**Hand-over after the visit to the university's thin-film group**

They grow films from gas on 25.4 mm wafers. They want a two-zone tube furnace CVD system with its own gas supply, and a vacuum pump cart. Other groups have asked for the same, so plan on 100 systems a year at a works cost near 22,000 euros.

**Process.** Their quartz tubes are 50 mm outside, 3 mm in the wall and 800 mm long. They want 1,000 °C within an hour of a cold start, and one zone 250 K cooler than the other. A loaded tube must go in and out with both ends still closed; getting at it takes under 50 N by hand. Surfaces touched in normal use stay under 60 °C.

**Gas.** Hydrogen, nitrogen and argon, up to 80, 250 and 400 sccm, from 1/4 inch lines at 0.3 MPa. Gas lines and vessels of our own making must pass a 2.5 MPa proof test. The quartz may see 30 kPa over air at most. A hydrogen leak must stop its own supply unattended. The room has a 3 inch extraction hose.

**Vacuum.** 0.1 Pa in the cold, empty tube. The lab brings the line between tube and cart: KF16 at the tube, KF40 at the cart. On other days a chamber with a DN160 CF foot stands on the pump and needs 500 L/s for nitrogen. Pump drive and gauge readout are to be 19-inch units.

**Room.** 2.3 m of wall and 0.8 m of depth, with everything open. It comes up in a lift 1.4 m deep with a 0.8 m door, and may weigh 280 kg in all. Sockets are 220 V single phase, 16 A each. There is no cooling water or compressed air. IEC 61010-1 applies.

**Our means.** We have sheet-metal, machining, welding, wiring and test shops, and suppliers of castings, mouldings, forgings, gears, springs, glass, ceramics, circuit boards, coatings and standard parts.

# The design

## Two units that fit the lift

The lift takes 1.4 m, so the system must roll in as at least two units. Three side by side are too long: furnace 1,090 mm over its fittings, gas cabinet 950 and cart 943 make 2,983 mm against 2,300. The furnace therefore stands on the gas cabinet, with the cart to its left. Together they are about 2,045 mm long, from the cart's handwheel to the tube's exhaust tail.

The cabinet is 610 deep, and 679 over valve handles and extraction spigot, which passes the door. The open lid reaches 67 behind the cabinet, so 714 mm of depth is needed.

## The main choices

| Choice | Taken | Alternative | Why it loses |
|---|---|---|---|
| Access to the tube | Furnace split at the tube's axis | Closed barrel | Ø95 flanges, valves and gauge cannot pass endwise |
| Lining (29 L) | Fibre board, about 8.7 kg | Light firebrick, about 23 kg | 13 MJ at 2.7 kW takes 80 min; fibre takes 30 |
| High vacuum | Turbopump | Diffusion pump | Usually water-cooled, and its oil vapour can reach the films |
| Turbopump | Own make | Bought complete | The largest single purchase against the cost aim |
| Pump rotor | One piece | Stacked discs | Every joint can shift the balance; the price is split stators |

## Heating two zones from one socket

Each coil is 78 turns of 1.2 mm FeCrAl wire, 14 mm outside. Its 3.14 m of wire gives 1.45 × 3.14 / 1.13 = 4 Ω. Eight in series make 32 Ω a zone, so 220² / 32 = 1.5 kW. Two zones draw 13.8 A, which a 16 A socket carries. The other units have their own cords.

The coils lie in grooves that open into the Ø110 chamber and keep two lips. A 20 mm fibre wall parts the 200 mm zones. It clears the tube by 1.5 mm, as do the lid's end blocks, so the shut lid cannot press on the quartz.

With fibre at 0.18 W/mK the lining loses about 2π × 0.18 × 0.44 × 1,050 / ln(130/55) = 607 W at 1,100 °C. Two fans blow about 90 m³/h between an inner shell and the outer skin, and 607 W warms that air by 20 K.

The end seals sit 55 mm or more outside the furnace's collars, behind fibre plugs in the tube.

## A lid that one hand moves

The lid weighs an estimated 20 kg and needs 40 N m when shut. Two gas struts push 195 N each at a lever of 105 mm, or 41 N m. At 70° they still give 2 × 162 N × 0.037 m = 12 N m, and the lid's weight, by then an estimated 10 mm behind the hinge, adds 2 N m. Closing therefore starts with 14 / 0.44 = 32 N at the handle. Slotted stays stop the lid and spare the struts. A lid switch drops the contactor, which leaves no mains in the chamber.

## Gas that cannot burst the quartz

Each gas passes a filter, needle valve, flow controller (100, 300 or 500 sccm) and check valve, then a header and a mixing tank. Two relief valves open at 20 kPa. One guards the tank; the other sits on the tube's inlet pipe, because a tube shut at both ends can still be heated.

At 2.5 MPa the tank's 3 mm shell bears 2.5 × 70.2 / 6 = 29 MPa. Its 8 mm flat ends bear about 60 MPa, and about twice that at their port holes, against the 205 MPa yield of 304.

A detector high in the cabinet holds the hydrogen valve open. When it trips, argon and nitrogen can still purge. The extraction spigot takes the 3 inch hose and draws air past the fittings.

A 1.5 m stainless steel bellows hose comes in the box, with its clamp and seal. It joins the cabinet's 1/4 inch gas outlet to a KF16 flange on the tube's inlet valve. It carries hydrogen, which seeps through plastic hose, and a push-on hose can slip off its tail. The tube's exhaust tail still takes a push-on hose, which isn't included and can carry all 80 sccm of hydrogen. Before release for hydrogen, that hose must be clamped to its tail and led into the extraction. So must lines from both relief valves and from the vane pump's exhaust, which aren't in the model yet.

## A pump sized by the other chamber

The tube alone would need far less than 500 L/s; the CF160 chamber sets the size. The first blade row sweeps 174 cm². At 11.8 L/s per cm² and a capture near 0.32, that is about 650 L/s.

At 42,000 rpm the Ø162 tips run at 356 m/s. The Ø116 drag drum bears 2,810 × 255² = 183 MPa. That is too near the 275 MPa yield of 6061, so the rotor is 7075, which yields near 500 MPa.

Hybrid ball bearings in rubber rings and a stock inverter replace magnetic bearings and their controller, which serves the cost aim. The pump's legs bolt through the deck to two 9.5 mm plates between its rails, because a seizing rotor would twist the whole pump.

The gap round the drag drum is 0.7 mm. Fits, the bearing carriers' play and drum growth can take 0.42 mm of it, and a rotor 60 K warmer than its stator takes 58 × 23.6 × 10⁻⁶ × 60 = 0.08 mm more. A gap of 0.5 mm would then be closed and the rotor could seize; 0.7 mm leaves 0.2.

## The narrow way out of the tube

The outlet pipe necks to 13 mm outside and 11 bore. That bore runs 79 mm to the valve's middle, or 94 with the allowance for its mouth, and passes 12.1 × 1.1³ / 9.4 = 1.7 L/s; with the rest of the valve and the plug, an estimated 0.9 L/s remains at the sample. At 0.1 Pa that carries 9 × 10⁻⁴ mbar L/s, against an expected gas load of 1 to 2.4 × 10⁻⁴.

The lab's line comes on top. Its two ports lie 1.94 m apart, so a 16 mm bore all the way passes at most 12.1 × 1.6³ / 194 = 0.26 L/s and leaves up to 0.12 Pa, a miss. Past its KF16 flange the line must widen to 25 mm, which gives about 0.05 Pa; the lab has yet to agree.

## Pieces and processes at 100 a year

No piece justifies a mould or press tool.

| Pieces | Material | Process | What it asks of the shape |
|---|---|---|---|
| Frames | S235 tube, 1.5 wall | Sawn, welded, powder coated | Square cuts |
| Housings, panels, chassis | DC01 and galvanised sheet | Laser, folded | Bend radius equal to thickness |
| Inner shells, vent strips | 304 sheet | Laser; shells folded | Screwed, so the lining comes out |
| Lining, plugs | Ceramic fibre board | Milled dry | Open grooves |
| Flanges, ports, valve bodies, pump casing | 304 | Turned or milled, many TIG welded | Seal faces and bores in one chucking |
| Gas tubes | 304, 6.35 × 0.9 | Sawn or bent | One bend radius, 14.3 |
| Pump base, jacket, ring, spindle housing | 6061-T6 | Turned, milled | Rings that centre each other |
| Rotor | 7075-T6 | Turned, five-axis milled, balanced | Blades open to the rim |
| Stator halves | 5052-H32, 0.61 | Laser, folded | Flat blades |
| Rotor shaft and sleeve | 17-4PH | Turned, ground | Short seats |
| Outlet valve liner | PTFE | Turned, milled | Tapered bore |
| Tube | Quartz | Cut, annealed | Plain ends |

Bought, among others: vane pump, hydrogen detector and shut-off valve, flow controllers, gauges, motor, inverter, bearings, struts, hinges, latch, castors, switchgear, fans, metal gas hose, clamps and seals.

## Order of assembly

1. Weld and coat the frames and housings.
2. Pipe the gas panel on the bench, push it home against the shelf, then close the port panel from behind.
3. Build the spindle, bolt it into the pump's base, and fit the jacket and the drag stator. Then draw on the rotor. Slide the stator halves between its rows, a spacer over each pair, and bolt the casing down.
4. Fill the cart and slide in the rack units.
5. Wire the furnace's base and lower the chamber into it. Fit the rear cover, tube, lid, stays and struts, then the cap. Set the furnace on the cabinet, screw it down from inside, and close the cabinet's sides.

## Check against the brief

| Target | Verdict |
|---|---|
| 22,000 euros | Not costed; served by the own pump, stock inverter, hand valves and tool-free sheet work |
| 50 × 3 × 800 tube, closed when moved | Met; a valve at each end |
| 1,000 °C in an hour | To be tested; 30 min by heat balance |
| Zones 250 K apart | To be tested; estimate 300 K |
| Under 50 N | To be tested; about 32 N |
| Under 60 °C | To be tested; estimate 50 °C on the cap. The valves at the tube's ends, which the hot tube warms, have yet to be worked out |
| 80, 250, 400 sccm | Met: 100, 300, 500 |
| 2.5 MPa proof | To be tested, with dial gauge, relief valves and metal hose off. A KF16 clamp joint isn't made for this pressure, so the tube's inlet valve is tested apart, with a bolted test cap on its flange |
| 30 kPa on quartz | To be tested at full flow; the relief valves open at 20 kPa |
| Hydrogen leak | Missed at the hose and tube ends: sensed only in the cabinet. Before release for hydrogen, detectors over both tube ends and the hose's joints must drop the same valve, and those above the tube must swing away with the lid so that it can still be lifted out. Their places and the way of their cables over the lid's hinge have to be worked out, and whether they catch 100 sccm or less has to be tested. The model doesn't have them |
| 1/4 inch gas inlets, extraction, KF16, KF40, CF160 | Met |
| 0.1 Pa in the tube | To be tested; 0.01 to 0.03 Pa before the lab's line, which must be 25 mm wide |
| 500 L/s | To be tested; about 650 before the splinter screen |
| 19-inch units | Met; 4U and 2U |
| 2.3 × 0.8 m | Met without hoses; 2,045 × 714. The extraction hose has 118 mm to bend behind its spigot; the lab must be asked if that is enough |
| Lift and door | Met; 1,090 long, 679 wide |
| 280 kg | To be weighed; estimates run from 225 to 250 |
| 16 A; no water or air | Met; about 14 A for the whole furnace |
| IEC 61010-1 | To be tested; whether the pump's housing holds a bursting rotor has to be worked out first |

Weak spots that stay open:

- The narrow outlet throttles the pump.
- Turning the outlet valve under vacuum rolls the tube with 7 N × 57 mm = 0.4 N m, against an estimated 0.5 N m of grip in its seats. That grip has to be measured before release; if it falls short, the tube needs a stop against rolling.
- The 0.7 mm drag gap lets more gas leak back than a tighter one would; the loss in hydrogen compression has to be tested.
- The ionisation gauge comes off with the manifold, so the CF160 chamber needs its own.
- The cart's cabinet stands 128 mm from the pump's axis and rises 360 mm above its inlet, which limits how wide that chamber can be on this side. If a round one is over 256 mm across, the pump must move outward; the group has yet to tell us its size.

design.py (build123d, millimetres) builds the pieces and their assembly, and ends with product, the parts list, where each made piece names the folder of its shop programs. Its other words: bodies: what moves as one, the first standing still; joins: how the copies of a body hold; joints: a tree, each at 0 in the pose drawn; stops: copies that meet at the end of a range; loops: pins that close a linkage; couples: gears, screws, belts and cables; springs: their two ends; order: each copy with the way it comes from, and how far; show: about six seconds of the product at work; along: threaded on before the wire is fixed; yearly: how many are made in a year; spec: the ratings, loads, sizes and flows of such a product; drives: what moves each axis; tools: tool points with their payload; harnesses: wires and cables with their ends, holds and runs, cut to length; tolerances: datums, sizes and fits that matter, by piece. Part 1 of 8:

FILE: design.py
"""Dual-zone tube furnace CVD system: split furnace, three-channel gas cabinet and turbopump cart."""
from math import atan2, cos, degrees, hypot, radians, sin, tan

from build123d import *


# ---------------------------------------------------------------- Stock and standards
T12, T15, T19, T30, T48 = 1.21, 1.52, 1.9, 3.04, 4.76  # sheet gauges; each bends at a radius of its thickness
PITCH = {3: 0.5, 4: 0.7, 5: 0.8, 6: 1, 8: 1.25, 10: 1.5, 12: 1.75, 16: 2}
CLEAR = {3: 3.4, 4: 4.5, 5: 5.5, 6: 6.6, 8: 9, 12: 13.5}
COUNTERBORE = {3: 6, 4: 8, 5: 9.5, 8: 14}
PILOT = 3.2  # for 4.2 tapping screws
LOCK_WASHER = {3: (6.2, 3.1, 0.8), 4: (7.6, 4.1, 0.9), 6: (11.8, 6.1, 1.6), 12: (21.1, 12.2, 2.5)}  # DIN 127 B, drawn flat: outside, bore, thickness
PRESS = 0.02  # dowel holes are reamed this much under size
SLIP = 0.1  # a spigot is this much under its welding socket
BOX_WALL, BOX_R = 1.5, 2  # frame tubes
KF = {16: (30, 17.2), 25: (40, 26.2), 40: (55, 41.2)}  # ISO 2861 flanges: outside, recess
KF_ORING = {16: 18, 25: 28, 40: 42}
KF_TUBE = {16: 20, 25: 28, 40: 43}
KF_RIM, KF_RECESS, KF_WEB, KF_TAPER = 3, 2.5, 3.9, 15
CF = {40: (70, 48.3, 41.9), 160: (203, 171.4, 166.1)}  # ISO 3669 flanges: outside, recess wall, knife edge
CF_THICK = {40: 12.7, 160: 22}
CF_GAP, CF_GASKET, CF_HOLE = 0.1, 2, {40: 6.7, 160: 8.4}  # bolted up: each knife edge stands 0.3 in the copper
CF_KNIFE, CF_FLOOR, CF_FLANK = 0.65, 1.2, 20  # depths of edge and floor under the face, and the edge's outer slope
INLET_HOLE = (27.2, 31.2)  # snap-in IEC 60320 C14
BNC_THREAD, BNC_PITCH, BNC_OUT = 9.525, 0.794, 14  # bulkhead socket, 3/8-32 UNEF
DIN_W, DIN_H = 35, 7.5  # EN 60715 top-hat rail

# ---------------------------------------------------------------- Castors, cover panels
CASTOR_H, WHEEL_D, WHEEL_W, CASTOR_TRAIL = 81, 65, 30, 14
CASTOR_PLATE, CASTOR_PLATE_T, CASTOR_HOLES, CASTOR_PAD = 58, 2.5, 48, 66
CASTOR_WASHER_T = 1
UNDER = CASTOR_H + T48  # underside of both frames
PANEL_GAP, PANEL_FOLD, PANEL_EAR, PANEL_SCREW_IN = 1, 12, 28, 12
TAB_W, TAB_H = 24, 20
SLOT_W, SLOT_PITCH = 6, 12.7
FAN, FAN_T, FAN_HOLES = 120, 25, 105
SPADE_PITCH, TRUNK_Y = 7.5, 76  # wire trunks run on both sides of a rail
STUD_FLANGE, LUG_T = 1, 0.8  # earth studs and their ring lugs

# ---------------------------------------------------------------- Gas cabinet; the product's origin lies on the floor under its middle
GAS_W, GAS_D, GAS_H = 950, 610, 750
GAS_TOP = UNDER + GAS_H
POST_W, POST_D, RAIL, MID_RAIL_H, BEARER = 50.8, 69.85, 50.8, 44.45, 47.625
BEARER_IN = 4  # clears the bends of the top
GAS_TOP_H = BEARER + T19
POST_H = GAS_H - GAS_TOP_H
SILL_Z, SHELF_Z = UNDER + RAIL, 488
BAY_W, BAY_D = GAS_W - 2 * POST_W, GAS_D - 2 * POST_D
UPPER_BAY = (BAY_W, UNDER + POST_H - SHELF_Z)
LOWER_BAY = (BAY_W, SHELF_Z - MID_RAIL_H - SILL_Z)
SIDE_BAY = (BAY_D, POST_H - RAIL)
UPPER_Z, LOWER_Z, SIDE_Z = SHELF_Z + UPPER_BAY[1] / 2, SILL_Z + LOWER_BAY[1] / 2, SILL_Z + SIDE_BAY[1] / 2
GAS_VENTS, GAS_VENT_L, GAS_VENT_Z = 21, 290, 232
GAS_CASTOR_IN = 45
SHELF_W, SHELF_D, SHELF_FOLD = 790, 570, 15
FASCIA_W, FASCIA_H, FASCIA_Z = 804, 149, 590
READOUT_X, READOUT_PITCH, READOUT_Z = 38, 255, 582
LCD_W, LCD_H, LCD_UP, CONTROLS_DOWN, CONTROL_PITCH = 97, 26, 27.5, 27.5, 38
READOUT_BOARD, READOUT_STANDOFF, BOARD_T, BOARD_HOLE = (120, 104), 18, 1.6, 3.2
LCD_PINS_X, TOGGLE_PINS, POT_PINS = 46, (4.7, 4.8), (5, 15)  # pins: pitch, and row spacing or drop
POT_SPINDLE, POT_SPINDLE_TOP = 6, 14  # knurled
SUPPLY_PLUG_X, FLOW_PLUG_X, PLUGS_Y = 46, 15, -4  # sockets on the board's back
GAS_SWITCH, GAS_SWITCH_X, GAS_SWITCH_Z = (12, 31), -368, 584
VALVE_Z, VALVE_X, VALVE_PITCH, OUTLET_VALVE_X, DIAL_X, DIAL_D, DIAL_CASE = 723, 114, 152, -237, -328, 60, 52
CHANNELS_X = [VALVE_X + k * VALVE_PITCH for k in (-1, 0, 1)]
BAR_L, BAR_D, BAR_OUT, BAR_TILT = 44, 7.938, 30, 18
VALVE_D, VALVE_BACK, VALVE_SEAT, VALVE_SIDE, VALVE_FLAT, VALVE_NECK = 28, 38, 24, 19, 13, 10
NEEDLE_LIFT, NEEDLE_STEM, VALVE_CAP_FLATS, VALVE_CAP_DEPTH = 3, 5, 17.462, 5.5
FINE, NECK_THREAD, NEEDLE_THREAD, NEEDLE_NUT_Z = 1, 14, 8, -3  # M14 x 1 and M8 x 1
NECK_RUN_OUT = 1.5 * FINE - T12
NEEDLE_BORE, NEEDLE_BORE_Z, SEAT_BORE, ORIFICE, ORIFICE_Z, SIDE_WAY = 6, -17, 5.8, 4.5, -31, 3
GAS_TUBE, GAS_WALL, GAS_BEND = 6.35, 0.9, 14.3  # 1/4 inch tube
PORT, PORT_DEPTH, PORT_DRILLED, TUBE_STOP = 10, 7.5, 9.1, 7  # M10 x 1 ports; a tube ends this far outside its connector's seat
MFC_Y, MFC_L, MFC_H, MFC_AXIS, MFC_SOCKET = -90, 124, 116, 12.7, 15
FEED_DROP, FEED_BACK = 38, 70
HEADER, HEADER_L, HEADER_Y, GALLERY, GALLERY_FEED = 25.4, 350, 22.7, 5, 4
GALLERY_L = HEADER_L / 2 + VALVE_PITCH + 4
TANK_D, TANK_L, TANK_WALL, TANK_CAP, TANK_Y, TANK_AXIS = 76.2, 140, 3, 8, 90, 41
TANK_X, TANK_PORT_X, TANK_PORT_UP = (OUTLET_VALVE_X + DIAL_X) / 2, 18, 15
OUTLET_X = OUTLET_VALVE_X + 65
SHELF_TOP = SHELF_Z + T15
TUBE_FRONT_Y = VALVE_BACK + TUBE_STOP - GAS_D / 2
TUBE_REAR_Y = GAS_D / 2 - T12 - TUBE_STOP
TANK_RISE = (OUTLET_VALVE_X - TANK_X - TANK_PORT_X, VALVE_Z - SHELF_TOP - TANK_AXIS - TANK_PORT_UP)
FILTER_L, INLINE_VALVE_L, DUCT_D, DUCT_L, DETECTOR = 28, 30, 76.2, 35, (80, 56, 32)
DUCT_GRILLE = ((4, 70), (12, 66), (20, 57), (28, 39))  # finger guard: height and length of each pair of slots
SUPPLY_L = (TUBE_REAR_Y - TUBE_FRONT_Y - FILTER_L) / 2 - TUBE_STOP
SHUT_OFF_W, SHUT_OFF_STUB = 24, 22
SHUT_OFF_L = SHUT_OFF_STUB + SHUT_OFF_W + TUBE_STOP

# ---------------------------------------------------------------- Pump cart, about the middle of its cabinet
CART_X, CART_Y, CART_W, CART_D, CART_TOP = -847, -25, 580, 440, 896
DECK_L, DECK_RAIL_H, DECK_RAIL_IN = 855, 57.15, 40
DECK_H = DECK_RAIL_H + T30
DECK_X, DECK_Z = (CART_W - DECK_L) / 2, UNDER + DECK_H
CART_CASTORS_X = (CART_W / 2 - DECK_L + 78, CART_W / 2 - 48)
CART_POST_W, CART_POST_D = 34.925, 50.8
CART_TOP_H = CART_POST_W + T15
CART_POST_H = CART_TOP - CART_TOP_H - DECK_Z
RACK_BAY, CART_SIDE_BAY = (CART_W - 2 * CART_POST_W, CART_POST_H), (CART_D - 2 * CART_POST_D, CART_POST_H)
CART_MID_Z = DECK_Z + CART_POST_H / 2
CART_VENTS, CART_VENT_L, CART_VENT_Z = 20, 226, 169
RACK_W, RACK_HOLES, RACK_U, RACK_PLAY, RACK_SETBACK, RACK_OPENING = 482.6, 465, 44.45, 0.8, 16, 450  # IEC 60297
FILLER_H, GAUGE_H, DRIVE_H = 32, 2 * RACK_U, 4 * RACK_U
BLANK_H = CART_POST_H - 2 * FILLER_H - GAUGE_H - DRIVE_H
RACK_STACK = [(BLANK_H, (-175, 0, 175)), (DRIVE_H, (-50.8, 50.8)), (FILLER_H, (0,)), (GAUGE_H, (-38.1, 38.1)), (FILLER_H, (0,))]  # height, screw rows
RACK_Z = [DECK_Z + sum(h for h, _ in RACK_STACK[:k]) + RACK_STACK[k][0] / 2 for k in range(5)]
CHASSIS_W, CHASSIS_D, CHASSIS_IN, RUNNER_L = 430, 300, 4, 352
MASK_W, MASK_X, MASK_PITCH, MASK_T, DIGITS_H, KEYS_H, MASK_SPAN = 168, -17, 171, 1.5, 38, 31, 72
DIGITS, DIGITS_OUT, KEY, KEY_ROWS = (110, 30), 4.5, (13, 8), (-16, -27.5)
KEYS_LEFT = [(x, y) for x in (-151, -127.5) for y in KEY_ROWS]
KEYS_RIGHT = [(28 + 23.75 * k, y) for k in range(5) for y in KEY_ROWS if k not in (2, 3) or y == KEY_ROWS[1]]
GAUGE_SWITCH, GAUGE_SWITCH_AT, GAUGE_BOARD, GAUGE_STANDOFF = (26, 36), (195, -19), (336, 72), 10
START_AT, STOP_AT, LAMPS_AT, LAMP_D = (-89, -16), (-141, -16), [(30, 15), (30, -45)], 30
START_BUTTON, STOP_BUTTON = (23, 23), (20, 30)
KEYPAD, KEYPAD_X = (71, 110), 120
RAIL_L = 250
DIN_UNITS = {  # width, depth, height, terminals a side
    "Furnace breaker": (36, 82, 68, 2), "Cart breaker": (36, 82, 68, 2), "Contactor": (45, 78, 84, 4), "Heater contactor": (45, 78, 94, 4),
    "Zone fuse holder": (36, 80, 64, 2), "Solid state relay": (45, 90, 92, 2), "Control supply": (53, 90, 56, 6),
    "Zone controller": (45, 100, 75, 6), "Temperature limiter": (36, 90, 60, 4), "Terminal block": (62, 48, 40, 10)}
VANE_X, VANE_Y, VANE_FEET, VANE_PORTS_Z, VANE_INLET_X, VANE_OUTLET_X, MOUNT_H = 20, -20, (220, 164), 205, -20, -110, 15
CART_FAN_X, CART_FAN_Z, MOUNT_STUD = -268, 150, 12
DRIP_TRAY, DRIP_TRAY_X = (360, 134, 10), -20  # slides out between the rubber mounts

# ---------------------------------------------------------------- Turbopump; heights from the deck
PUMP_X, PUMP_D, CASING_D, NECK_D, SPINDLE_FLANGE_D, CUP_D = -418, 240, 186, 156, 117, 78
LEG_D, LEG_H, LEG_SQUARE = 25.4, 108, 146
BASE_H, JACKET_H, PUMP_RING_H, CASING_FOOT_H, CASING_H, NECK_H = 64, 65, 26, 26, 62, 17
SPINDLE_FLANGE_H, CUP_H, PURGE_D = 40, 51, 38
JACKET_Z = LEG_H + BASE_H
STACK_Z = JACKET_Z + JACKET_H
CASING_Z = STACK_Z + PUMP_RING_H
INLET_Z = CASING_Z + CASING_FOOT_H + CASING_H + NECK_H + CF_THICK[160]
SPINDLE_Z = LEG_H - SPINDLE_FLANGE_H
# Eight rotor and seven stator rows over a Holweck drag stage, laid out for about 650 L/s of nitrogen at the flange, without the screen,
# and a compression of 10 million for nitrogen and 1000 for hydrogen with a drag gap of 0.5; what the gap of 0.7 costs has to be tested.
# The blade tips run at 356 m/s; the inlet blades' roots bear 150 MPa, and the tips grow by 0.1 into a gap of 1; the drum bears 180 MPa and grows by 0.14.
# Both bearings float in rubber rings, which damp the rotor on its way through the critical speeds near 5500 and 23000 rpm; the next lies near 60000.
ROTOR_RPM = 42000
ROTOR_ROWS = {  # height, root, blades, angle, blade thickness
    "Outlet": (5, 116, 28, 20, 1), "Middle": (7, 88, 26, 28, 1), "Inlet": (12, 64, 20, 38, 1.2)}
STATOR_ROWS = {  # height, root, blades in a half, angle
    "Outlet": (3.5, 116, 24, 20), "Middle": (5, 82, 24, 30), "Inlet": (7, 68, 20, 36)}
STAGES = 4 * ["Outlet"] + 2 * ["Middle"] + 2 * ["Inlet"]  # from below; each is a rotor row over a stator row, but for the first
ROTOR_D, STACK_BORE, STATOR_D, STACK_D, THROAT_D, REGISTER_D = 162, 164, 170, 174, 150, 180
HUB_D = {"Outlet": 80, "Middle": 64, "Inlet": 50}  # under each row
HUB_GAP, BLADE_GAP, STACK_SINK, STACK_SPRING_H, THROAT_CONE_H = 3, 1, 8, 2.3, 5
STATOR_T, STATOR_PLAY, STATOR_SPLIT = 0.61, 0.8, 0.05
STATOR_TIP, STATOR_SPOKE, STATOR_FOLD, STATOR_SLIT = 161, 1.2, 1.9, 0.8
STAGE_H = {row: ROTOR_ROWS[row][0] + STATOR_ROWS[row][0] + 2 * BLADE_GAP for row in ROTOR_ROWS}
STAGE_Z = [STACK_Z - STACK_SINK + sum(STAGE_H[row] for row in STAGES[:k]) for k in range(len(STAGES) + 1)]
ROWS_Z = [(row, z - BLADE_GAP - ROTOR_ROWS[row][0], z - BLADE_GAP) for row, z in zip(STAGES, STAGE_Z[1:])]  # each row's underside and top
DRUM_D, DRUM_WALL, DRUM_WEB, DRUM_FILLET, DRAG_GAP = 116, 3.5, 8, 3, 0.7
DRAG_Z, DRAG_L, DRAG_SEAT_Z, DRAG_TUBE_D = 146, 76, 216, 136
DRAG_STARTS, DRAG_LEAD, DRAG_GROOVE_W, DRAG_GROOVE_DEPTH = 8, 96, 9, 3.5  # left hand
DRUM_H, DRAG_BORE = ROWS_Z[0][2] - DRAG_Z, DRUM_D + 2 * DRAG_GAP
BARREL_D, BARREL_TOP, MOTOR_D, MOTOR_BORE, MOTOR_Z, MOTOR_L = 84, 216, 52, 28, 125, 45
BARREL_PILOT_L, BARREL_RELIEF_D = 10, 83  # the barrel swells over the shrunk stator, so only a pilot below it fits the base
JOURNAL, BEARING_D, BEARING_W, SHAFT_D, LOW_BEARING_Z = 17, 35, 10, 21, 72  # 6003 with silicon nitride balls and vacuum grease
BEARING_LAND, BALL_ROW_D, BALL_ROW_W = 22.8, 21, 4
CARRIER_D, CARRIER_SEAT, CARRIER_LIP, CARRIER_PLAY, PRELOAD_H = 42, 42.2, 2, 0.1, 1.5
DAMPER_ROOT, DAMPER_W, DAMPERS_Z = 39.8, 2, (1, 7)
MOTOR_SHRINK = 0.1  # the housing is shrunk onto the stator at 150 C, and still grips it at 80 C
SHAFT_COLLAR_D, SHAFT_RELIEF_D = 22, 20.5
BELL_D, BELL_Z, CROWN_H, CROWN_BORE = 46, 280, 4, 34
ROTOR_H = ROWS_Z[-1][2] + CROWN_H - DRAG_Z
# The rotor is one piece. At 140 C it drops in one move, with 0.035 of play or more, over the short seat of a steel sleeve out of liquid nitrogen.
# At full speed and 60 C its bore opens by 0.05 against the seat, and so stays tight.
HUB_BORE, HUB_SHRINK, HUB_SEAT_L, HUB_LEAD_IN = 26, 0.08, 28, 0.5
SLEEVE_COLLAR_D, SLEEVE_HEAD_D, SLEEVE_BORE, SLEEVE_OUT, SHAFT_WAIST_D = 30, 22, 15.5, 10, 15.2
# The sleeve slides down the shaft until its two pilots bite. The nut, by then on its full thread, draws it home with 4 kN;
# a puller in the groove draws it off against the shaft's end. Neither force passes through a bearing.
LOW_PILOT, TOP_PILOT, PILOT_DRAW, PULLER_GROOVE_D, PULLER_GROOVE_W = 16, 15, 5, 19, 4
LOW_PILOT_L, TOP_PILOT_L = PILOT_DRAW + 2, PILOT_DRAW + 4
ROTOR_NUT_Z = DRAG_Z + ROTOR_H + SLEEVE_OUT
SLEEVE_L, SLEEVE_FOOT = ROTOR_NUT_Z - BARREL_TOP, BELL_Z - BARREL_TOP
PORT_FLAT = PUMP_D / 2 - 2
BASE_FLOOR, PORT_L, PORT_FLAT_W, TIE_BOLT_SINK, PURGE_THREAD = 18, 48, 60, 10, 16
SHAFT_WAY, RETAINER_D = 31, 68
SOCKET_FLANGE, SOCKET_FLANGE_T, SOCKET_HOLES, SOCKET_FLAT, SOCKET_SEAL = 26, 3, 19.4, 2, (17, 1.5)
LEAD_WAY, POTTING_CUP, POTTING_L, PIN_CIRCLE = 14.5, (14, 12.5), 12, 7.5
CUP_BORE, CUP_FLOOR, CUP_SEAL_W, CUP_SPIGOT_L, CUP_SCREW_SEAT = 28, 8, 2.65, 16, 42
ROTOR_THREAD, ROTOR_PITCH, ROTOR_THREAD_L, ROTOR_RELIEF_D = 14, 1.5, 13, 11.7
# A socket holds the shaft by its hexagon while the nut gets 30 Nm, or 180 MPa on the flats; its 11 kN clamp steel on steel, and stay with speed and heat.
SHAFT_END_D, SHAFT_END_L, SHAFT_FLATS, SHAFT_FLATS_L = 11.5, 25, 10, 10
CENTRE_D, CENTRE_DEPTH = 4, 3.5
SPINDLE_GROOVE, WINDING_ROOM, K6, REGISTER_PLAY = (88, 94.5, 1.9), 16, 0.01, 0.04
SCREEN_SEAT, SCREEN_SEAT_DEPTH = 158, 4
# A seizing rotor twists the pump with up to 3 kNm: 32 kN on each leg's M16 stud and M12 screw, which two bearers lead into the deck rails.
LEG_STUD, LEG_STUD_L, LEG_RELIEF, LEG_SCREW, LEG_THREAD, LEG_BEARER_W, LEG_BEARER_T = 16, 26, (13.2, 4), 12, 24, 60, 9.53
COVER_Z = INLET_Z + CF_GAP
RISER_D, RISER_BORE, RISER_SOCKET, RISER_H, RISER_NECK_H = 70, 64, 4, 97, 15
RISER_Z = COVER_Z + CF_THICK[160] - RISER_SOCKET
RISER_TOP = RISER_H + RISER_NECK_H + CF_THICK[40]
ION_FLANGE_H, ION_HEAD_D, ION_HEAD_H, ION_SCREW_SEAT = 22, 38, 27, 15.5
SIDE_PORT_Z, SIDE_PORT_REACH, BORE_40 = 474.5, 61, 38
ANGLE_REACH, ANGLE_D, ANGLE_BORE, ANGLE_FLANGE_D, ANGLE_FLANGE_T = 65, 58, 52, 76, 12  # angle valve, along its axis from the inlet face
ANGLE_SHOULDER, ANGLE_TOP, BONNET_H = 30, 103, 17
ANGLE_SEAT, POPPET_D, POPPET_H, POPPET_LIFT, POPPET_STEM = 44, 48, 8, 21, 18  # the seat lies at the side port's edge, the open poppet at its middle
COLLAR_Z, KNOB_D, KNOB_L, THRUST_BUSH_L, SPINDLE_PLAY = 110, 60, 40, 10, 0.3
KNOB_Z = ANGLE_TOP + BONNET_H + THRUST_BUSH_L + SPINDLE_PLAY
KNOB_PIN_Z = KNOB_Z + 5
POPPET_L = COLLAR_Z - POPPET_LIFT - ANGLE_SEAT - 1
BONNET_GROOVE, POPPET_GROOVE, GUIDE_SLOT, POPPET_THREAD, SPINDLE_D, SPINDLE_THREAD = (54, 59.2, 1.5), (41, 42.6, 2.3), (3.175, 31, 2), 34, 10, 33
GUIDE_D, GUIDE_PIN_D, HANDWHEEL_HUB, HANDWHEEL_PIN_D, HANDWHEEL_SOCKET, CLIP_GROOVE_W = 26, 3, 16, 5, 28, 1.1
VALVE_BELLOWS, FORELINE_BELLOWS, FORELINE_TUBE, EXHAUST_TUBE = (44, 29), (34, 23), (25.4, 1.2, 50.8), (19.05, 1.5, 38.1)  # tubes: outside, wall, bend
BLOCK_GROOVE, BORE_16, RISER_THROAT, RISER_ROOF = (27, 33.5, 1.9), 16, 37, 5
FORELINE_Y, FORELINE_Z, NIPPLE_REACH, BLOCK_W, BORE_25 = 140, 140, 175, 40, 23
TEE_L, TEE_BRANCH, BELLOWS_L, CUFF_L, STUB_L, FORELINE_RISE, EXHAUST_Z = 70, 40, 42, 4, 23, 200, 322
PIPE_X = PUMP_X + NIPPLE_REACH + KF_WEB + TEE_L + BELLOWS_L + 2 * CUFF_L
PIPE_END_Z = MOUNT_H + VANE_PORTS_Z + KF_WEB + STUB_L
EXHAUST_END_Y = CART_D / 2 + 2

# ---------------------------------------------------------------- Furnace, about the middle of its tube
AXIS_Z, FUR_W, FUR_D, SEAM, RIM = 1175, 600, 390, T15 / 2, 12
FOOT_H, FEET_X, FEET_Y = 2, 520, 320
HOLD_DOWN_X, CLINCH_HOLE = 200, 8.7  # two screws keep the furnace from tipping under a push on the open lid
FLOOR_Z = GAS_TOP + FOOT_H - AXIS_Z
KINK_Z, NOSE_Z, NOSE_OUT, TOE_OUT, LID_H, CAP_H = -156, -308, 28, 14, 149, 35
WALL_X, WALL_Y = FUR_W / 2 - T15, FUR_D / 2 - T15  # inner faces
COLLAR_W, COLLAR_H, COLLAR_T, COLLAR_BORE = 170, 84, 19.05, 110
SCREEN_PLATE, SCREEN_Z, SCREEN, SCREEN_X, BUTTON_X, BUTTON_D = (300, 128), -227, (164, 96), -19, 116, 22
HANDLE_L, HANDLE_Z, HANDLE_OUT, HANDLE_D, HANDLE_BEND, HANDLE_THREAD = 168, 87, 34, 14.287, 18, 10
LATCH_W, LATCH_Z, LATCH_OUT = 32, 46, 10
LID_ANGLE, HINGE_X, HINGE_OUT, HINGE_L = 70, 170, 6, 60
STRUT_X, STRUT_FOOT, STRUT_HEAD, STRUT_STROKE = 290, (85, -135), (100, 60), 100
HINGE_Y = FUR_D / 2 + HINGE_OUT
STRUT_L = (Vector(STRUT_HEAD) - Vector(STRUT_FOOT)).length
STAY_FOOT, STAY_HEAD, STAY_W, STAY_PIN_FOOT, HANDLE_PLATE_W = (68, -105), (68, 35), 20, (40, 3), 36
STAY_SHUT = STAY_HEAD[1] - STAY_FOOT[1]
STAY_OPEN = ((Vector(STAY_HEAD) - Vector(HINGE_Y, 0)).rotate(Axis.Z, -LID_ANGLE) + Vector(HINGE_Y, 0) - Vector(STAY_FOOT)).length
PARTITION_Z, PARTITION_FOLD, REAR_LIP_Z, REAR_COVER, REAR_COVER_Z = -150, 14, -312, (590, 202), -231
LID_BRACE, LID_TIE_PITCH = (40, 12), 120
LID_REST = (30, 8)  # the shut lid's front corners stand on two of these, clear of the tube
CAP_HOOK_W, CAP_HOOK_TOE, CAP_HOOK_PLAY, CAP_SLIDE, CAP_FIXINGS_X = 16, 8, 0.2, 5, (-250, 0, 250)
SWITCH_X, SWITCH_Y, SWITCH_Z, SWITCH_ANGLE = -284, -163, 6.5, (26, 36, 20)  # on the outer skin, in the corner furthest from the chamber
TONGUE_W, TONGUE_L, TONGUE_SLOT = 12, 22, (16, 4.5)
# The switchgear stands upright and faces the rear opening: a screwdriver goes straight to every terminal, a finger to breaker and fuses.
GEAR_PLATE, GEAR_FOLD, GEAR_PLATE_Y, GEAR_TRUNK, GEAR_STUD_PITCH, GEAR_POST = (580, 144), 14, 20, 58, (560, 80), (30, 110, 20)
# At 1100 C the lining is laid out to lose 600 W; 90 m3/h from the two fans then keep the cap near 50 C, the lid's front and handle near 45 C.
CHAMBER_L, CHAMBER_D, BLOCK_D, BLOCK_H, END_BLOCK_L, REBATE = 440, 110, 260, 120, 50, 8
ZONE_L, COIL_D, COIL_WIRE, COIL_TURNS, COIL_R, COIL_STEP, TAIL_W, TAIL_L = 200, 14, 1.2, 78, 60, 45, 8, 116
LINK_ROOM_D, TAIL_SLOT, PROBE_HOLE, SCREW_ROOM, BLOCK_CHAMFER = 140, 11.113, 8.5, 6, 2
PACKING_L, TERMINAL_SPIGOT, TERMINAL_FOOT_T, TERMINAL_SCREW_PITCH = 70, 16, 3, 36
LINING_L = CHAMBER_L + 2 * END_BLOCK_L
# A fibre wall parts the zones. Through it and along the tube, a zone at 1100 C sends its neighbour about the 220 W that this loses at 800 C.
DIVIDER_T, LINK_ROOM = 20, 3
ZONE_X = (DIVIDER_T + ZONE_L) / 2 + LINK_ROOM
BLOCK_ENDS = (DIVIDER_T / 2 - ZONE_X, CHAMBER_L / 2 - ZONE_X)  # from the zone's middle
TAIL_ROOM = BLOCK_ENDS[1] - ZONE_L / 2
SHELL_EDGE_Y, LEDGE_EDGE_Y, STRIP_EDGE_Y, LEDGE_SCREW_Z = 147, 166, 181, 21
TUBE_D, TUBE_WALL, TUBE_L = 50, 3, 800  # the standard 50 mm work tube
TUBE_HEADROOM = 1.5  # under the lid's end blocks and in the wall between the zones
FLANGE_D, SLEEVE_D, SLEEVE_IN, FLANGE_T, END_CAP_T, FLANGE_PCD = 95, 73, 26, 5, 6, 84
TUBE_BORE, GLAND_BORE, GLAND_LIP, PRESSURE_RING_L, BUFFER_T = 51.5, 63, 9, 7, 3  # quick coupling 50
# The flange slides on with its rings loose. Its screws then draw two 45 degree cones, one in the sleeve and one in the cap's nose, onto the rings
# and squeeze them by a fifth against the quartz and the pressure ring. The gap left between cap and sleeve takes up a tube 1 under size.
GLAND_CONE_D, GLAND_TAKE_UP, CAP_GAP, SEAL_OFF_RING = 59, 1, 1.5, 1.6
GLAND_CONE_L, SLEEVE_FACE = (GLAND_CONE_D - TUBE_BORE) / 2, BUFFER_T - CAP_GAP
PRESSURE_RING_Z = GLAND_LIP - SLEEVE_IN + GLAND_TAKE_UP
PLUG_D, PLUG_BORE, PLUG_L, PLUG_X, BOAT_D, BOAT_L = 43, 12, 60, 225, 36, 100
HOOK_WIRE, HOOK_BEND, HOOK_TOE, HOOK_OUT = 1.6, 3, 12, 22
PIPE_D, HOSE_TAIL_D, HOSE_TAIL_BORE, GAUGE_STEM_D, GAUGE_STEM_BORE, GAUGE_STEM_FLATS, GAUGE_SEAT = 16, 14, 6, 12, 5, 25.4, 7
SOCKET, INLET_VALVE_X, INLET_VALVE_W, GAUGE_TEE_X, GAUGE_STEM_H, HOSE_TAIL_L = 2, 492, 26, 460, 46, 42
PIPE_START = TUBE_L / 2 + BUFFER_T + END_CAP_T - SOCKET
INLET_BORE, RELIEF_X, RELIEF_BOSS_D, RELIEF_BOSS_L, RELIEF_SPIGOT, RELIEF_SEAT = 8, 432, 14, 18, 8, 5.5
COCK_X, COCK_W, COCK_BOTTOM, COCK_TOP, COCK_COVER_T, COCK_KNOB_D, COCK_KNOB_H, COCK_LEVER_Z = 482, 38.1, -24, 29, 8, 35, 15.5, 57
COCK_FLOOR, COCK_BORE, COCK_PLUG_D, COCK_STEM_D, COCK_WAY, COCK_STOP_R = -16, 30, 24, 12, 11, 12
COCK_DRAIN, COCK_CORE, COCK_CORE_Z, COCK_SEAL_W, COCK_LEVER_D, COCK_STOP_D = 16, 14, 6, 2.65, 6, 4
# The taper plug seals on a film of vacuum grease. It is vented to the spring's room, so that no pressure lifts it and 25 N keep it seated.
# It turns with 0.2 Nm, under vacuum 0.3: 7 N on the lever, which roll the tube with 0.4 Nm against the 0.5 Nm of its seats.
COCK_TAPER, COCK_CONE_L, COCK_SPRING_H, COCK_SPRING_BORE, COCK_WASHER_T = 1 / 5, 28, 4, 16, 1
EXHAUST_WAY, COCK_VENT_CORE, COCK_VENT_D, COCK_VENT_Z = 5, 4, 2, 19
TUBE_PORT_RING, EXHAUST_PORT_RING, PORT_CORD = 14, 8, 1.5  # the liner's O-rings: bores and cord
PORT_GROOVE_W, PORT_GROOVE_DEPTH = 2.381, 1.15  # half round
PORT_GROOVE_R = (COCK_BORE + PORT_GROOVE_W) / 2 - PORT_GROOVE_DEPTH
COCK_KEY_D, COCK_KEY_R, COCK_KEY_OUT, COCK_NOTCH, COCK_FLAT, COCK_FLAT_W, COCK_KNOB_GAP = 3, 13.3, 2.5, (3.175, 3), 5.2, 7.938, 1
COCK_SHOULDER, COCK_KNOB_Z = COCK_TOP - COCK_SPRING_H - COCK_WASHER_T, COCK_TOP + COCK_COVER_T + COCK_KNOB_GAP
BYPASS_ROOT, BYPASS_W, BYPASS_CUTTER, BYPASS_FROM, BYPASS_TO = 8.5, 5, 16, 210, 340
# Exhaust and vacuum lie at the two stops. The tube is shut from 25 to 65 degrees; at the detent the narrowest land is 4.2 wide.
COCK_TURN, COCK_SHUT, LINER_GRIP = 120, 45, 0.08
DETENT_D, DETENT_L, DETENT_BALL, DIMPLE_DEPTH = 4, 4, 2.5, 1
COVER_GROOVE, STOP_SLOT_DEPTH, KNOB_SCREW_Z, COCK_LEAD_IN = (31, 35, 1.15), 3.5, 8, 0.8


# ---------------------------------------------------------------- Features
CUT = Mode.SUBTRACT
UP = (Align.CENTER, Align.CENTER, Align.MIN)
WAYS = {"+x": ((0, 1, 0), (1, 0, 0)), "-x": ((0, -1, 0), (-1, 0, 0)), "+y": ((-1, 0, 0), (0, 1, 0)),
        "-y": ((1, 0, 0), (0, -1, 0)), "+z": ((1, 0, 0), (0, 0, 1)), "-z": ((1, 0, 0), (0, 0, -1))}
HERE = [Location()]


def spot(x=0, y=0, z=0, way="+z"):
    """A place whose z points along way; on upright faces its y points up."""
    return Location(Plane((x, y, z), *WAYS[way]))


def on(frames, places):
    """Each of the places, taken in each of the frames."""
    frames = frames if isinstance(frames, list) else [frames]
    return [f * p for f in frames for p in (places if isinstance(places, list) else [places])]


def seen_from(frame, places):
    return on(frame.inverse(), places)


def corners(w, h, z=0):
    return [Pos(i * w / 2, j * h / 2, z) for i in (-1, 1) for j in (-1, 1)]


def circle_of(count, d, z=0, start=0, way="+z"):
    return [Rot(0, 0, start + k * 360 / count) * spot(d / 2, 0, z, way) for k in range(count)]


def brick(w, h, z0, z1, at=HERE, r=0, mode=Mode.ADD):
    with BuildSketch() as outline:
        RectangleRounded(w, h, r) if r else Rectangle(w, h)
    extrude([p * outline.face() for p in on(at, Pos(0, 0, z0))], z1 - z0, mode=mode)


def rod(d, z0, z1, at=HERE, mode=Mode.ADD):
    with Locations(*on(at, Pos(0, 0, z0))):
        Cylinder(d / 2, z1 - z0, align=UP, mode=mode)


def bore(d, z0, z1, at=HERE):
    rod(d, z0, z1, at, CUT)


def window(w, h, z0, z1, at=HERE, r=0):
    brick(w, h, z0, z1, at, r, CUT)


def slots(length, width, z0, z1, at, mode=CUT):
    with BuildSketch() as outline:
        SlotOverall(length, width)
    extrude([p * outline.face() for p in on(at, Pos(0, 0, z0))], z1 - z0, mode=mode)


def hexagon(flats, z0, z1, at=HERE, mode=Mode.ADD):
    with BuildSketch() as outline:
        RegularPolygon(flats / 2, 6, major_radius=False)
    extrude([p * outline.face() for p in on(at, Pos(0, 0, z0))], z1 - z0, mode=mode)


def outline_of(points):
    """A face through points (u, v), or (u, v, radius) for a rounded corner."""
    with BuildSketch() as outline:
        with BuildLine():
            Polyline(*[p[:2] for p in points], close=True)
        make_face()
        for u, v, radius in (p for p in points if len(p) == 3):
            fillet(outline.vertices().sort_by_distance((u, v, 0))[0], radius)
    return outline.face()


def prism(points, start, end, plane=Plane.XY, mode=Mode.ADD):
    extrude(plane.offset(start) * outline_of(points), end - start, dir=plane.z_dir, mode=mode)


def turned(points, at=HERE, mode=Mode.ADD):
    """Revolves the profile (diameter, z) about z."""
    profile = Plane.XZ * outline_of([(p[0] / 2, *p[1:]) for p in points])
    with Locations(*on(at, HERE)):
        add(Solid.revolve(profile, 360, Axis.Z), mode=mode)


def drilled(d, depth, at):
    """Blind holes with the drill's point, going down from each place."""
    turned([(0, 0), (d, 0), (d, -depth), (0, -depth - 0.3 * d)], at, CUT)


def tapped(m, depth, at):
    drilled(round(m - PITCH[m], 1), depth + 3 * PITCH[m], at)
    bore(m, -depth, 0, at)


def folded(points, t, start, end, plane):
    """Bent sheet: one face runs through the points, and the metal lies to their left."""
    line = [Vector(p) for p in points]
    ways = [(b - a).normalized() for a, b in zip(line, line[1:])]
    near, far = [], []
    for p, a, b in zip(line, [ways[0], *ways], [*ways, ways[-1]]):
        q = p + Vector(-(a + b).Y, (a + b).X) * (t / (1 + a.dot(b)))
        radii = [(), ()] if a is b else [(2 * t,), (t,)] if a.cross(b).Z > 0 else [(t,), (2 * t,)]
        near.append((p.X, p.Y, *radii[0]))
        far.append((q.X, q.Y, *radii[1]))
    prism(near + far[::-1], start, end, plane)


def channel(w, h):
    return [(w / 2, -h), (w / 2, 0), (-w / 2, 0), (-w / 2, -h)]


def pan(w, d, h, t):
    """A tray with its outer face at z = 0 and four flanges down, closed at the corners for welding."""
    folded(channel(w, h), t, 2 * t - d / 2, d / 2 - 2 * t, Plane.XZ)
    folded(channel(d, h), t, 2 * t - w / 2, w / 2 - 2 * t, Plane.YZ)
    brick(w, t, -h, -2 * t, [Pos(0, s * (d - t) / 2) for s in (-1, 1)])
    brick(t, d - 2 * t - 0.8, -h, -2 * t, [Pos(s * (w - t) / 2, 0) for s in (-1, 1)])


def panel_screws(opening):
    return corners(opening[0] - 2 * PANEL_SCREW_IN, opening[1] - 2 * PANEL_SCREW_IN)


def cover_panel(opening):
    """A flush panel for a frame's opening: folded edges, and a flat ear with a screw hole at each corner."""
    w, h = (size - 2 * PANEL_GAP for size in opening)
    folded(channel(w, PANEL_FOLD), T12, PANEL_EAR - h / 2, h / 2 - PANEL_EAR, Plane.XZ)
    folded(channel(h, PANEL_FOLD), T12, PANEL_EAR - w / 2, w / 2 - PANEL_EAR, Plane.YZ)
    ear = PANEL_EAR - 1.5  # leaves a bend relief
    brick(ear, ear, -T12, 0, corners(w - ear, h - ear))
    brick(w - 4 * T12, h - 4 * T12, -T12, 0)
    bore(5, -T12, 0, panel_screws(opening))


def vent_rows(count, y0, x=0):
    return [Pos(x, y0 + k * SLOT_PITCH) for k in range(count)]


def tie_bridges(t, at):
    """Two slots in a sheet for a cable tie round a bundle that runs along x."""
    slots(10, 3, -t, 0, on(at, [Pos(0, -5), Pos(0, 5)]))


def box_tube(w, h, length):
    """Rectangular tube along z from 0."""
    with BuildPart() as p:
        brick(w, h, 0, length, r=BOX_R)
        window(w - 2 * BOX_WALL, h - 2 * BOX_WALL, 0, length, r=BOX_R - BOX_WALL)
    return p.part


def legs(*moves):
    """The corners of a line that starts at the origin."""
    return [sum(map(Vector, moves[:k]), Vector()) for k in range(len(moves) + 1)]


def bent_tube(points, d, wall, radius):
    """Round tube along the points; without a wall, rod."""
    with BuildLine() as path:
        FilletPolyline(*points, radius=radius)
    with BuildSketch(Plane(points[0], z_dir=Vector(points[1]) - Vector(points[0]))) as section:
        Circle(d / 2)
        if wall:
            Circle(d / 2 - wall, mode=CUT)
    sweep(section.sketch, path.wire())


def ring(outside, inside, z0, z1):
    with BuildPart() as p:
        rod(outside, z0, z1)
        bore(inside, z0, z1)
    return p.part


def kf_flange(size, inside, length, at=HERE):
    """A KF flange with its face at z = 0, on a neck that runs down to -length."""
    (outside, recess), neck = KF[size], KF_TUBE[size]
    root = KF_RIM + (outside - neck) / 2 * tan(radians(KF_TAPER))
    turned([(inside, -length), (neck, -length), (neck, -root), (outside, -KF_RIM), (outside, 0), (recess, 0),
            (recess, -KF_RECESS), (inside, -KF_RECESS)], at)


def cf_recess(size):
    _, wall, tip = CF[size]
    return [(0, 0), (wall, 0), (wall, -CF_KNIFE - (wall - tip) / 2 * tan(radians(CF_FLANK)), 0.8), (tip, -CF_KNIFE), (tip - 0.4, -CF_FLOOR), (0, -CF_FLOOR)]


def cf_face(size, at):
    """Cuts the recess and knife edge of a CF flange into the face at z = 0."""
    turned(cf_recess(size), at, CUT)


def snap_body(w, h, depth, sheet):
    """The body of a snap-in panel unit, with a barb on two sides behind the sheet."""
    brick(w, h, -depth, 0)
    prism([(-w / 2, -sheet - 5), (w / 2, -sheet - 5), (w / 2 + 0.7, -sheet), (-w / 2 - 0.7, -sheet)], -h / 4, h / 4, Plane.XZ)


# ---------------------------------------------------------------- Frames and hole patterns
CASTOR_SCREWS = on(corners(CASTOR_HOLES, CASTOR_HOLES), spot(z=-CASTOR_PLATE_T, way="-z"))
CASTOR_AXLE = spot(CASTOR_TRAIL, 0, WHEEL_D / 2 - CASTOR_H, "+y")

GAS_FRONT, GAS_REAR = spot(0, -GAS_D / 2, UPPER_Z, "-y"), spot(0, GAS_D / 2, UPPER_Z, "+y")
GAS_LOWER = [spot(0, -GAS_D / 2, LOWER_Z, "-y"), spot(0, GAS_D / 2, LOWER_Z, "+y")]
GAS_SIDES = [spot(-GAS_W / 2, 0, SIDE_Z, "-x"), spot(GAS_W / 2, 0, SIDE_Z, "+x")]
READOUTS = [Pos(READOUT_X + k * READOUT_PITCH, READOUT_Z - UPPER_Z) for k in (-1, 0, 1)]
LCDS = on(READOUTS, Pos(0, LCD_UP))
TOGGLES, PILOT_LAMPS, FLOW_POTS = (on(READOUTS, Pos(k * CONTROL_PITCH, -CONTROLS_DOWN)) for k in (-1, 0, 1))
READOUT_HOLES = corners(READOUT_BOARD[0] - 8, READOUT_BOARD[1] - 8)
GAS_ROCKER = Pos(GAS_SWITCH_X, GAS_SWITCH_Z - UPPER_Z)
FASCIA = Pos(0, FASCIA_Z - UPPER_Z)
VALVE_HOLES = [Pos(x, VALVE_Z - UPPER_Z) for x in (*CHANNELS_X, OUTLET_VALVE_X)]
VALVE_PORTS = [spot(z=-VALVE_BACK, way="-z"), spot(0, -VALVE_FLAT, -VALVE_SIDE, "-y")]
DIAL = Pos(DIAL_X, VALVE_Z - UPPER_Z)
BULKHEADS = [Pos(-x, VALVE_Z - UPPER_Z) for x in (*CHANNELS_X, OUTLET_X)] + [Pos(-TANK_X, SHELF_TOP + TANK_AXIS - UPPER_Z)]  # inlets, outlet, vent
DUCT, DETECTOR_AT = (Pos(-VALVE_X - s * VALVE_PITCH / 2, 100) for s in (-1, 1))  # high up, where hydrogen gathers
DETECTOR_FEET = [spot(s * 28, 0, 0, "-z") for s in (-1, 1)]
MAINS_INLET = Pos(-340, -60)
SHELF = Pos(0, 0, SHELF_TOP)
SHELF_SCREWS = corners(SHELF_W - 60, SHELF_D - 30)
MFCS = [Pos(x, MFC_Y) for x in CHANNELS_X]
MFC_FEET = [spot(s * 9, s * 34.5, 0, "-z") for s in (-1, 1)]
HEADER_AT = Pos(VALVE_X, HEADER_Y)
HEADER_INLETS = [spot(k * VALVE_PITCH, -HEADER / 2, MFC_AXIS, "-y") for k in (-1, 0, 1)]
HEADER_OUTLET = spot(-HEADER_L / 2, 0, MFC_AXIS, "-x")
HEADER_FEET = [spot(s * 110, 8, 0, "-z") for s in (-1, 1)]
TANK = spot(TANK_X, TANK_Y, TANK_AXIS, "-y")
TANK_PORTS = [Pos(0, MFC_AXIS - TANK_AXIS), Pos(TANK_PORT_X, TANK_PORT_UP), Pos(-TANK_PORT_X, TANK_PORT_UP)]
SADDLE = Pos(TANK_X, TANK_Y + TANK_L / 2)
SADDLE_FEET = [spot(s * 35, s * 10, 0, "-z") for s in (-1, 1)]
FEED_LINE = legs((0, 0, -FEED_DROP), (0, FEED_BACK, 0), (0, 0, SHELF_TOP + MFC_AXIS + FEED_DROP + VALVE_FLAT + TUBE_STOP - VALVE_Z),
                 (0, MFC_Y - MFC_L / 2 + MFC_SOCKET + GAS_D / 2 - VALVE_SIDE - FEED_BACK, 0))
HEADER_LINE = legs((TANK_X - VALVE_X + HEADER_L / 2 + TUBE_STOP, 0, 0), (0, TANK_Y - TUBE_STOP - HEADER_Y, 0))
TANK_RUN = (0, 0, (TANK_Y - TUBE_STOP - TUBE_FRONT_Y) / 2)
TANK_LINE = legs(TANK_RUN, (hypot(*TANK_RISE), 0, 0), TANK_RUN)
OUTLET_LINE = legs((OUTLET_X - OUTLET_VALVE_X - VALVE_FLAT - TUBE_STOP, 0, 0), (0, TUBE_REAR_Y + GAS_D / 2 - VALVE_SIDE, 0))
SUPPLY_FEET = [spot(0, s * 33, 0, "-z") for s in (-1, 1)]
FLOW_SUPPLY = Pos(320, 150)
GAS_EARTH, SHELF_BONDS, PANEL_BONDS = Pos(240, 230), [Pos(-335, -205), Pos(150, 215)], [Pos(-320, -5), Pos(-190, -80)]
SHELF_TIES = [Pos(378, y) * Rot(0, 0, 90) for y in (140, -5, -150)] + [Pos(k * 145, -240) for k in range(2, -3, -1)]
READOUT_TIES = [Pos(x, y) * Rot(0, 0, 90) for x, y in ((262, 150), (320, 40), (338, -75), (338, -185))]
FLOW_TIES = [Pos(p.position.X + FLOW_PLUG_X, -165) * Rot(0, 0, 90) for p in READOUTS]
SHELF_FIXINGS = on(MFCS, MFC_FEET) + on(HEADER_AT, HEADER_FEET) + on(SADDLE, SADDLE_FEET) + on(FLOW_SUPPLY, SUPPLY_FEET)

CART = Pos(CART_X, CART_Y)
ON_DECK = CART * Pos(0, 0, DECK_Z)
RACK = [spot(0, RACK_SETBACK - CART_D / 2, z, "-y") for z in RACK_Z]
RACK_PATTERNS = [[Pos(s * RACK_HOLES / 2, y) for y in rows for s in (-1, 1)] for _, rows in RACK_STACK]
RACK_SCREWS = [frame * p for frame, pattern in zip(RACK, RACK_PATTERNS) for p in pattern]
DIGIT_MASKS = [Pos(MASK_X, (MASK_SPAN - DIGITS_H) / 2) * Rot(0, 0, turn) * Pos(MASK_PITCH / 2, 0) for turn in (180, 0)]
KEY_MASKS = [Pos(MASK_X + s * MASK_PITCH / 2, (KEYS_H - MASK_SPAN) / 2) for s in (-1, 1)]
KEYS = [Pos(x, y) for x, y in KEYS_LEFT + KEYS_RIGHT]
GAUGE_BOARD_HOLES = corners(GAUGE_BOARD[0] - 10, GAUGE_BOARD[1] - 10) + [Pos(x, s * (GAUGE_BOARD[1] / 2 - 5)) for x, s in ((-12, 1), (-94, -1), (28, -1))] + [Pos(80.5, -16)]
COVER_SCREWS = [spot(s * (CHASSIS_W / 2 + T12), y, -10, side) for s, side in ((-1, "-x"), (1, "+x")) for y in (-110, 110)]
CHASSIS_INLET = spot(160, CHASSIS_D / 2, 35, "+y")
GAUGE_SOCKETS = [spot(x, CHASSIS_D / 2, 35, "+y") for x in (-190, -150)]  # ionisation gauge, Pirani gauge
COLLECTOR_SOCKET = spot(-5, CHASSIS_D / 2, 35, "+y")
DRIVE_SOCKETS = [spot(x, CHASSIS_D / 2, 35, "+y") for x in (-110, -55, 90)]  # turbopump, fan, vane pump
GAUGE_SUPPLY, ION_MODULE, INVERTER = Pos(130, 10), Pos(-70, 20), Pos(140, 0)
DRIVE_RAIL, DRIVE_EARTH = Pos(-80, 0), Pos(40, 120)
DRIVE_TIES = [Pos(x, s * TRUNK_Y) for s in (1, -1) for x in (-105, 20)] + [Pos(58, 0) * Rot(0, 0, 90)]

GAUGE_TIES = [Pos(x, y) * Rot(0, 0, 90) for x, y in ((182, 0), (60, 20), (60, -60), (-175, -60), (-175, 40))]
ION_HEADER, ION_TERMINALS, ION_INPUT = spot(0, -57, 30, "-y"), spot(0, 45, 49, "+y"), spot(55, 58, 30, "+y")
RAIL_SCREWS = [Pos(s * (RAIL_L / 2 - 25), 0, 1) for s in (-1, 1)]
INVERTER_FEET = on(corners(90, 150), spot(way="-z"))
GAUGE_FIXINGS = on([GAUGE_SUPPLY, ION_MODULE], SUPPLY_FEET)
VANE = Pos(VANE_X, VANE_Y, MOUNT_H)
FAN_BRACKET = Pos(CART_FAN_X, 0)
BRACKET_FAN = spot(T15, 0, CART_FAN_Z, "+x")
BRACKET_SCREWS = [Pos(42, s * 45, T15) for s in (-1, 1)]
CART_SIDES = [spot(-CART_W / 2, 0, CART_MID_Z, "-x"), spot(CART_W / 2, 0, CART_MID_Z, "+x")]
CART_REAR = spot(0, CART_D / 2, CART_MID_Z, "+y")
CART_SIDE_GLANDS = [Pos(-140, DECK_Z + z - CART_MID_Z) for z in (85, 230)]
CART_INLETS = [Pos(x, -80) for x in (-150, -205)]
CART_BONDS = [CART_REAR * spot(-110, 155, -T12, "-z"), *[spot(RACK_BAY[0] / 2, (CART_D - CART_POST_D) / 2, z, "-x") for z in (640, 700)]]
DRIVE_BOND, INLET_BOND = spot(140, CHASSIS_D / 2, 110, "+y"), CART_REAR * spot(-178, -160, -T12, "-z")

LEGS = corners(LEG_SQUARE, LEG_SQUARE)
TIE_BOLTS = circle_of(8, 216, TIE_BOLT_SINK, 22.5, "-z")
SPINDLE_SCREWS = circle_of(4, 104, 0, 45, "-z")
CUP_SCREWS = circle_of(4, 66, 0, 45, "-z")
RETAINER_SCREWS = circle_of(4, 55)
FORE_PORT, PURGE_PORT = spot(0, PORT_FLAT, FORELINE_Z - LEG_H, "+y"), spot(0, -PORT_FLAT, FORELINE_Z - LEG_H, "-y")
BLOCK_SCREWS = corners(29, 36)
MOTOR_SOCKET, SOCKET_SCREWS = spot(0, SPINDLE_FLANGE_D / 2 - SOCKET_FLAT, 26, "+y"), corners(SOCKET_HOLES, SOCKET_HOLES)
CF160_BOLTS, CF40_BOLTS = circle_of(20, 181, 0, 9), circle_of(6, 58.7, 0, 30)
BONNET_SCREWS = circle_of(4, 66, 0, 45)
GUIDE_PIN = spot(z=81, way="+y")
FORELINE = legs((VANE_X + VANE_INLET_X - PIPE_X, 0, 0), (0, 0, FORELINE_RISE), (0, VANE_Y - FORELINE_Y, 0), (0, 0, PIPE_END_Z - FORELINE_Z - FORELINE_RISE))
EXHAUST_LINE = legs((0, 0, EXHAUST_Z - PIPE_END_Z), (0, EXHAUST_END_Y - VANE_Y, 0))

FURNACE = Pos(0, 0, AXIS_Z)
HALF_TURNS = [Rot(0, 0, 0), Rot(0, 0, 180)]
HALVES = [Rot(0, 0, 0), Rot(0, 180, 0)]  # base, lid
QUARTERS = on(HALVES, HALF_TURNS)
SLOPE = NOSE_OUT / (KINK_Z - NOSE_Z)
CONSOLE = spot(0, -FUR_D / 2 - (KINK_Z - SCREEN_Z) * SLOPE, SCREEN_Z, "-y") * Rot(-degrees(atan2(SLOPE, 1)), 0, 0)
CONSOLE_STUDS = corners(SCREEN_PLATE[0] - 20, SCREEN_PLATE[1] - 24)
LATCH_HOLES = [spot(x, FUR_D / 2, -LEDGE_SCREW_Z, "+y") for x in (-7, 7)]
HINGE_HOLES = [spot(s * HINGE_X + x, FUR_D / 2, -LEDGE_SCREW_Z, "+y") for s in (-1, 1) for x in (-18, 18)]
LEDGE = Pos(0, WALL_Y, -REBATE)
LEDGE_SCREWS = [Pos(x, LEDGE_EDGE_Y + 7, T15 - REBATE) for x in (-250, -85, 85, 250)]
SHELL_SCREWS = [Pos(x, SHELL_EDGE_Y - 7, T15 - REBATE) for x in (-250, 0, 250)]
STRIP = Pos(0, (SHELL_EDGE_Y + LEDGE_EDGE_Y) / 2, -REBATE)
COLLAR_SCREWS = [spot(s * 62, -62, 0, "-z") for s in (-1, 1)]
HOLD_DOWNS = [Pos(s * HOLD_DOWN_X, -FEET_Y / 2) for s in (-1, 1)]
HANDLE_FEET = [Pos(s * HANDLE_L / 2, 0) for s in (-1, 1)]
HANDLE_LINE = [(-HANDLE_L / 2, 0, 0), (-HANDLE_L / 2, 0, HANDLE_OUT), (HANDLE_L / 2, 0, HANDLE_OUT), (HANDLE_L / 2, 0, 0)]
HANDLE = spot(0, -FUR_D / 2, HANDLE_Z, "-y")
CAP_SCREWS = [spot(x, FUR_D / 2, LID_H - 6, "+y") * Rot(0, 0, 90) for x in CAP_FIXINGS_X]
CAP_HOOKS = [Pos(x, RIM - FUR_D / 2, LID_H) for x in CAP_FIXINGS_X]
BASE_GLAND, LID_GLAND = spot(-35, FUR_D / 2, -70, "+y"), spot(80, FUR_D / 2, 60, "+y")
RISER_GLANDS = [spot(x, y, -T12, "-z") for x, y in ((-20, -156), (-35, 156), (35, 156), (0, 156))]  # lid switch, lid, probes, lower heaters
PARTITION_TIES = [Pos(x, -115) for x in (-115, -235)]
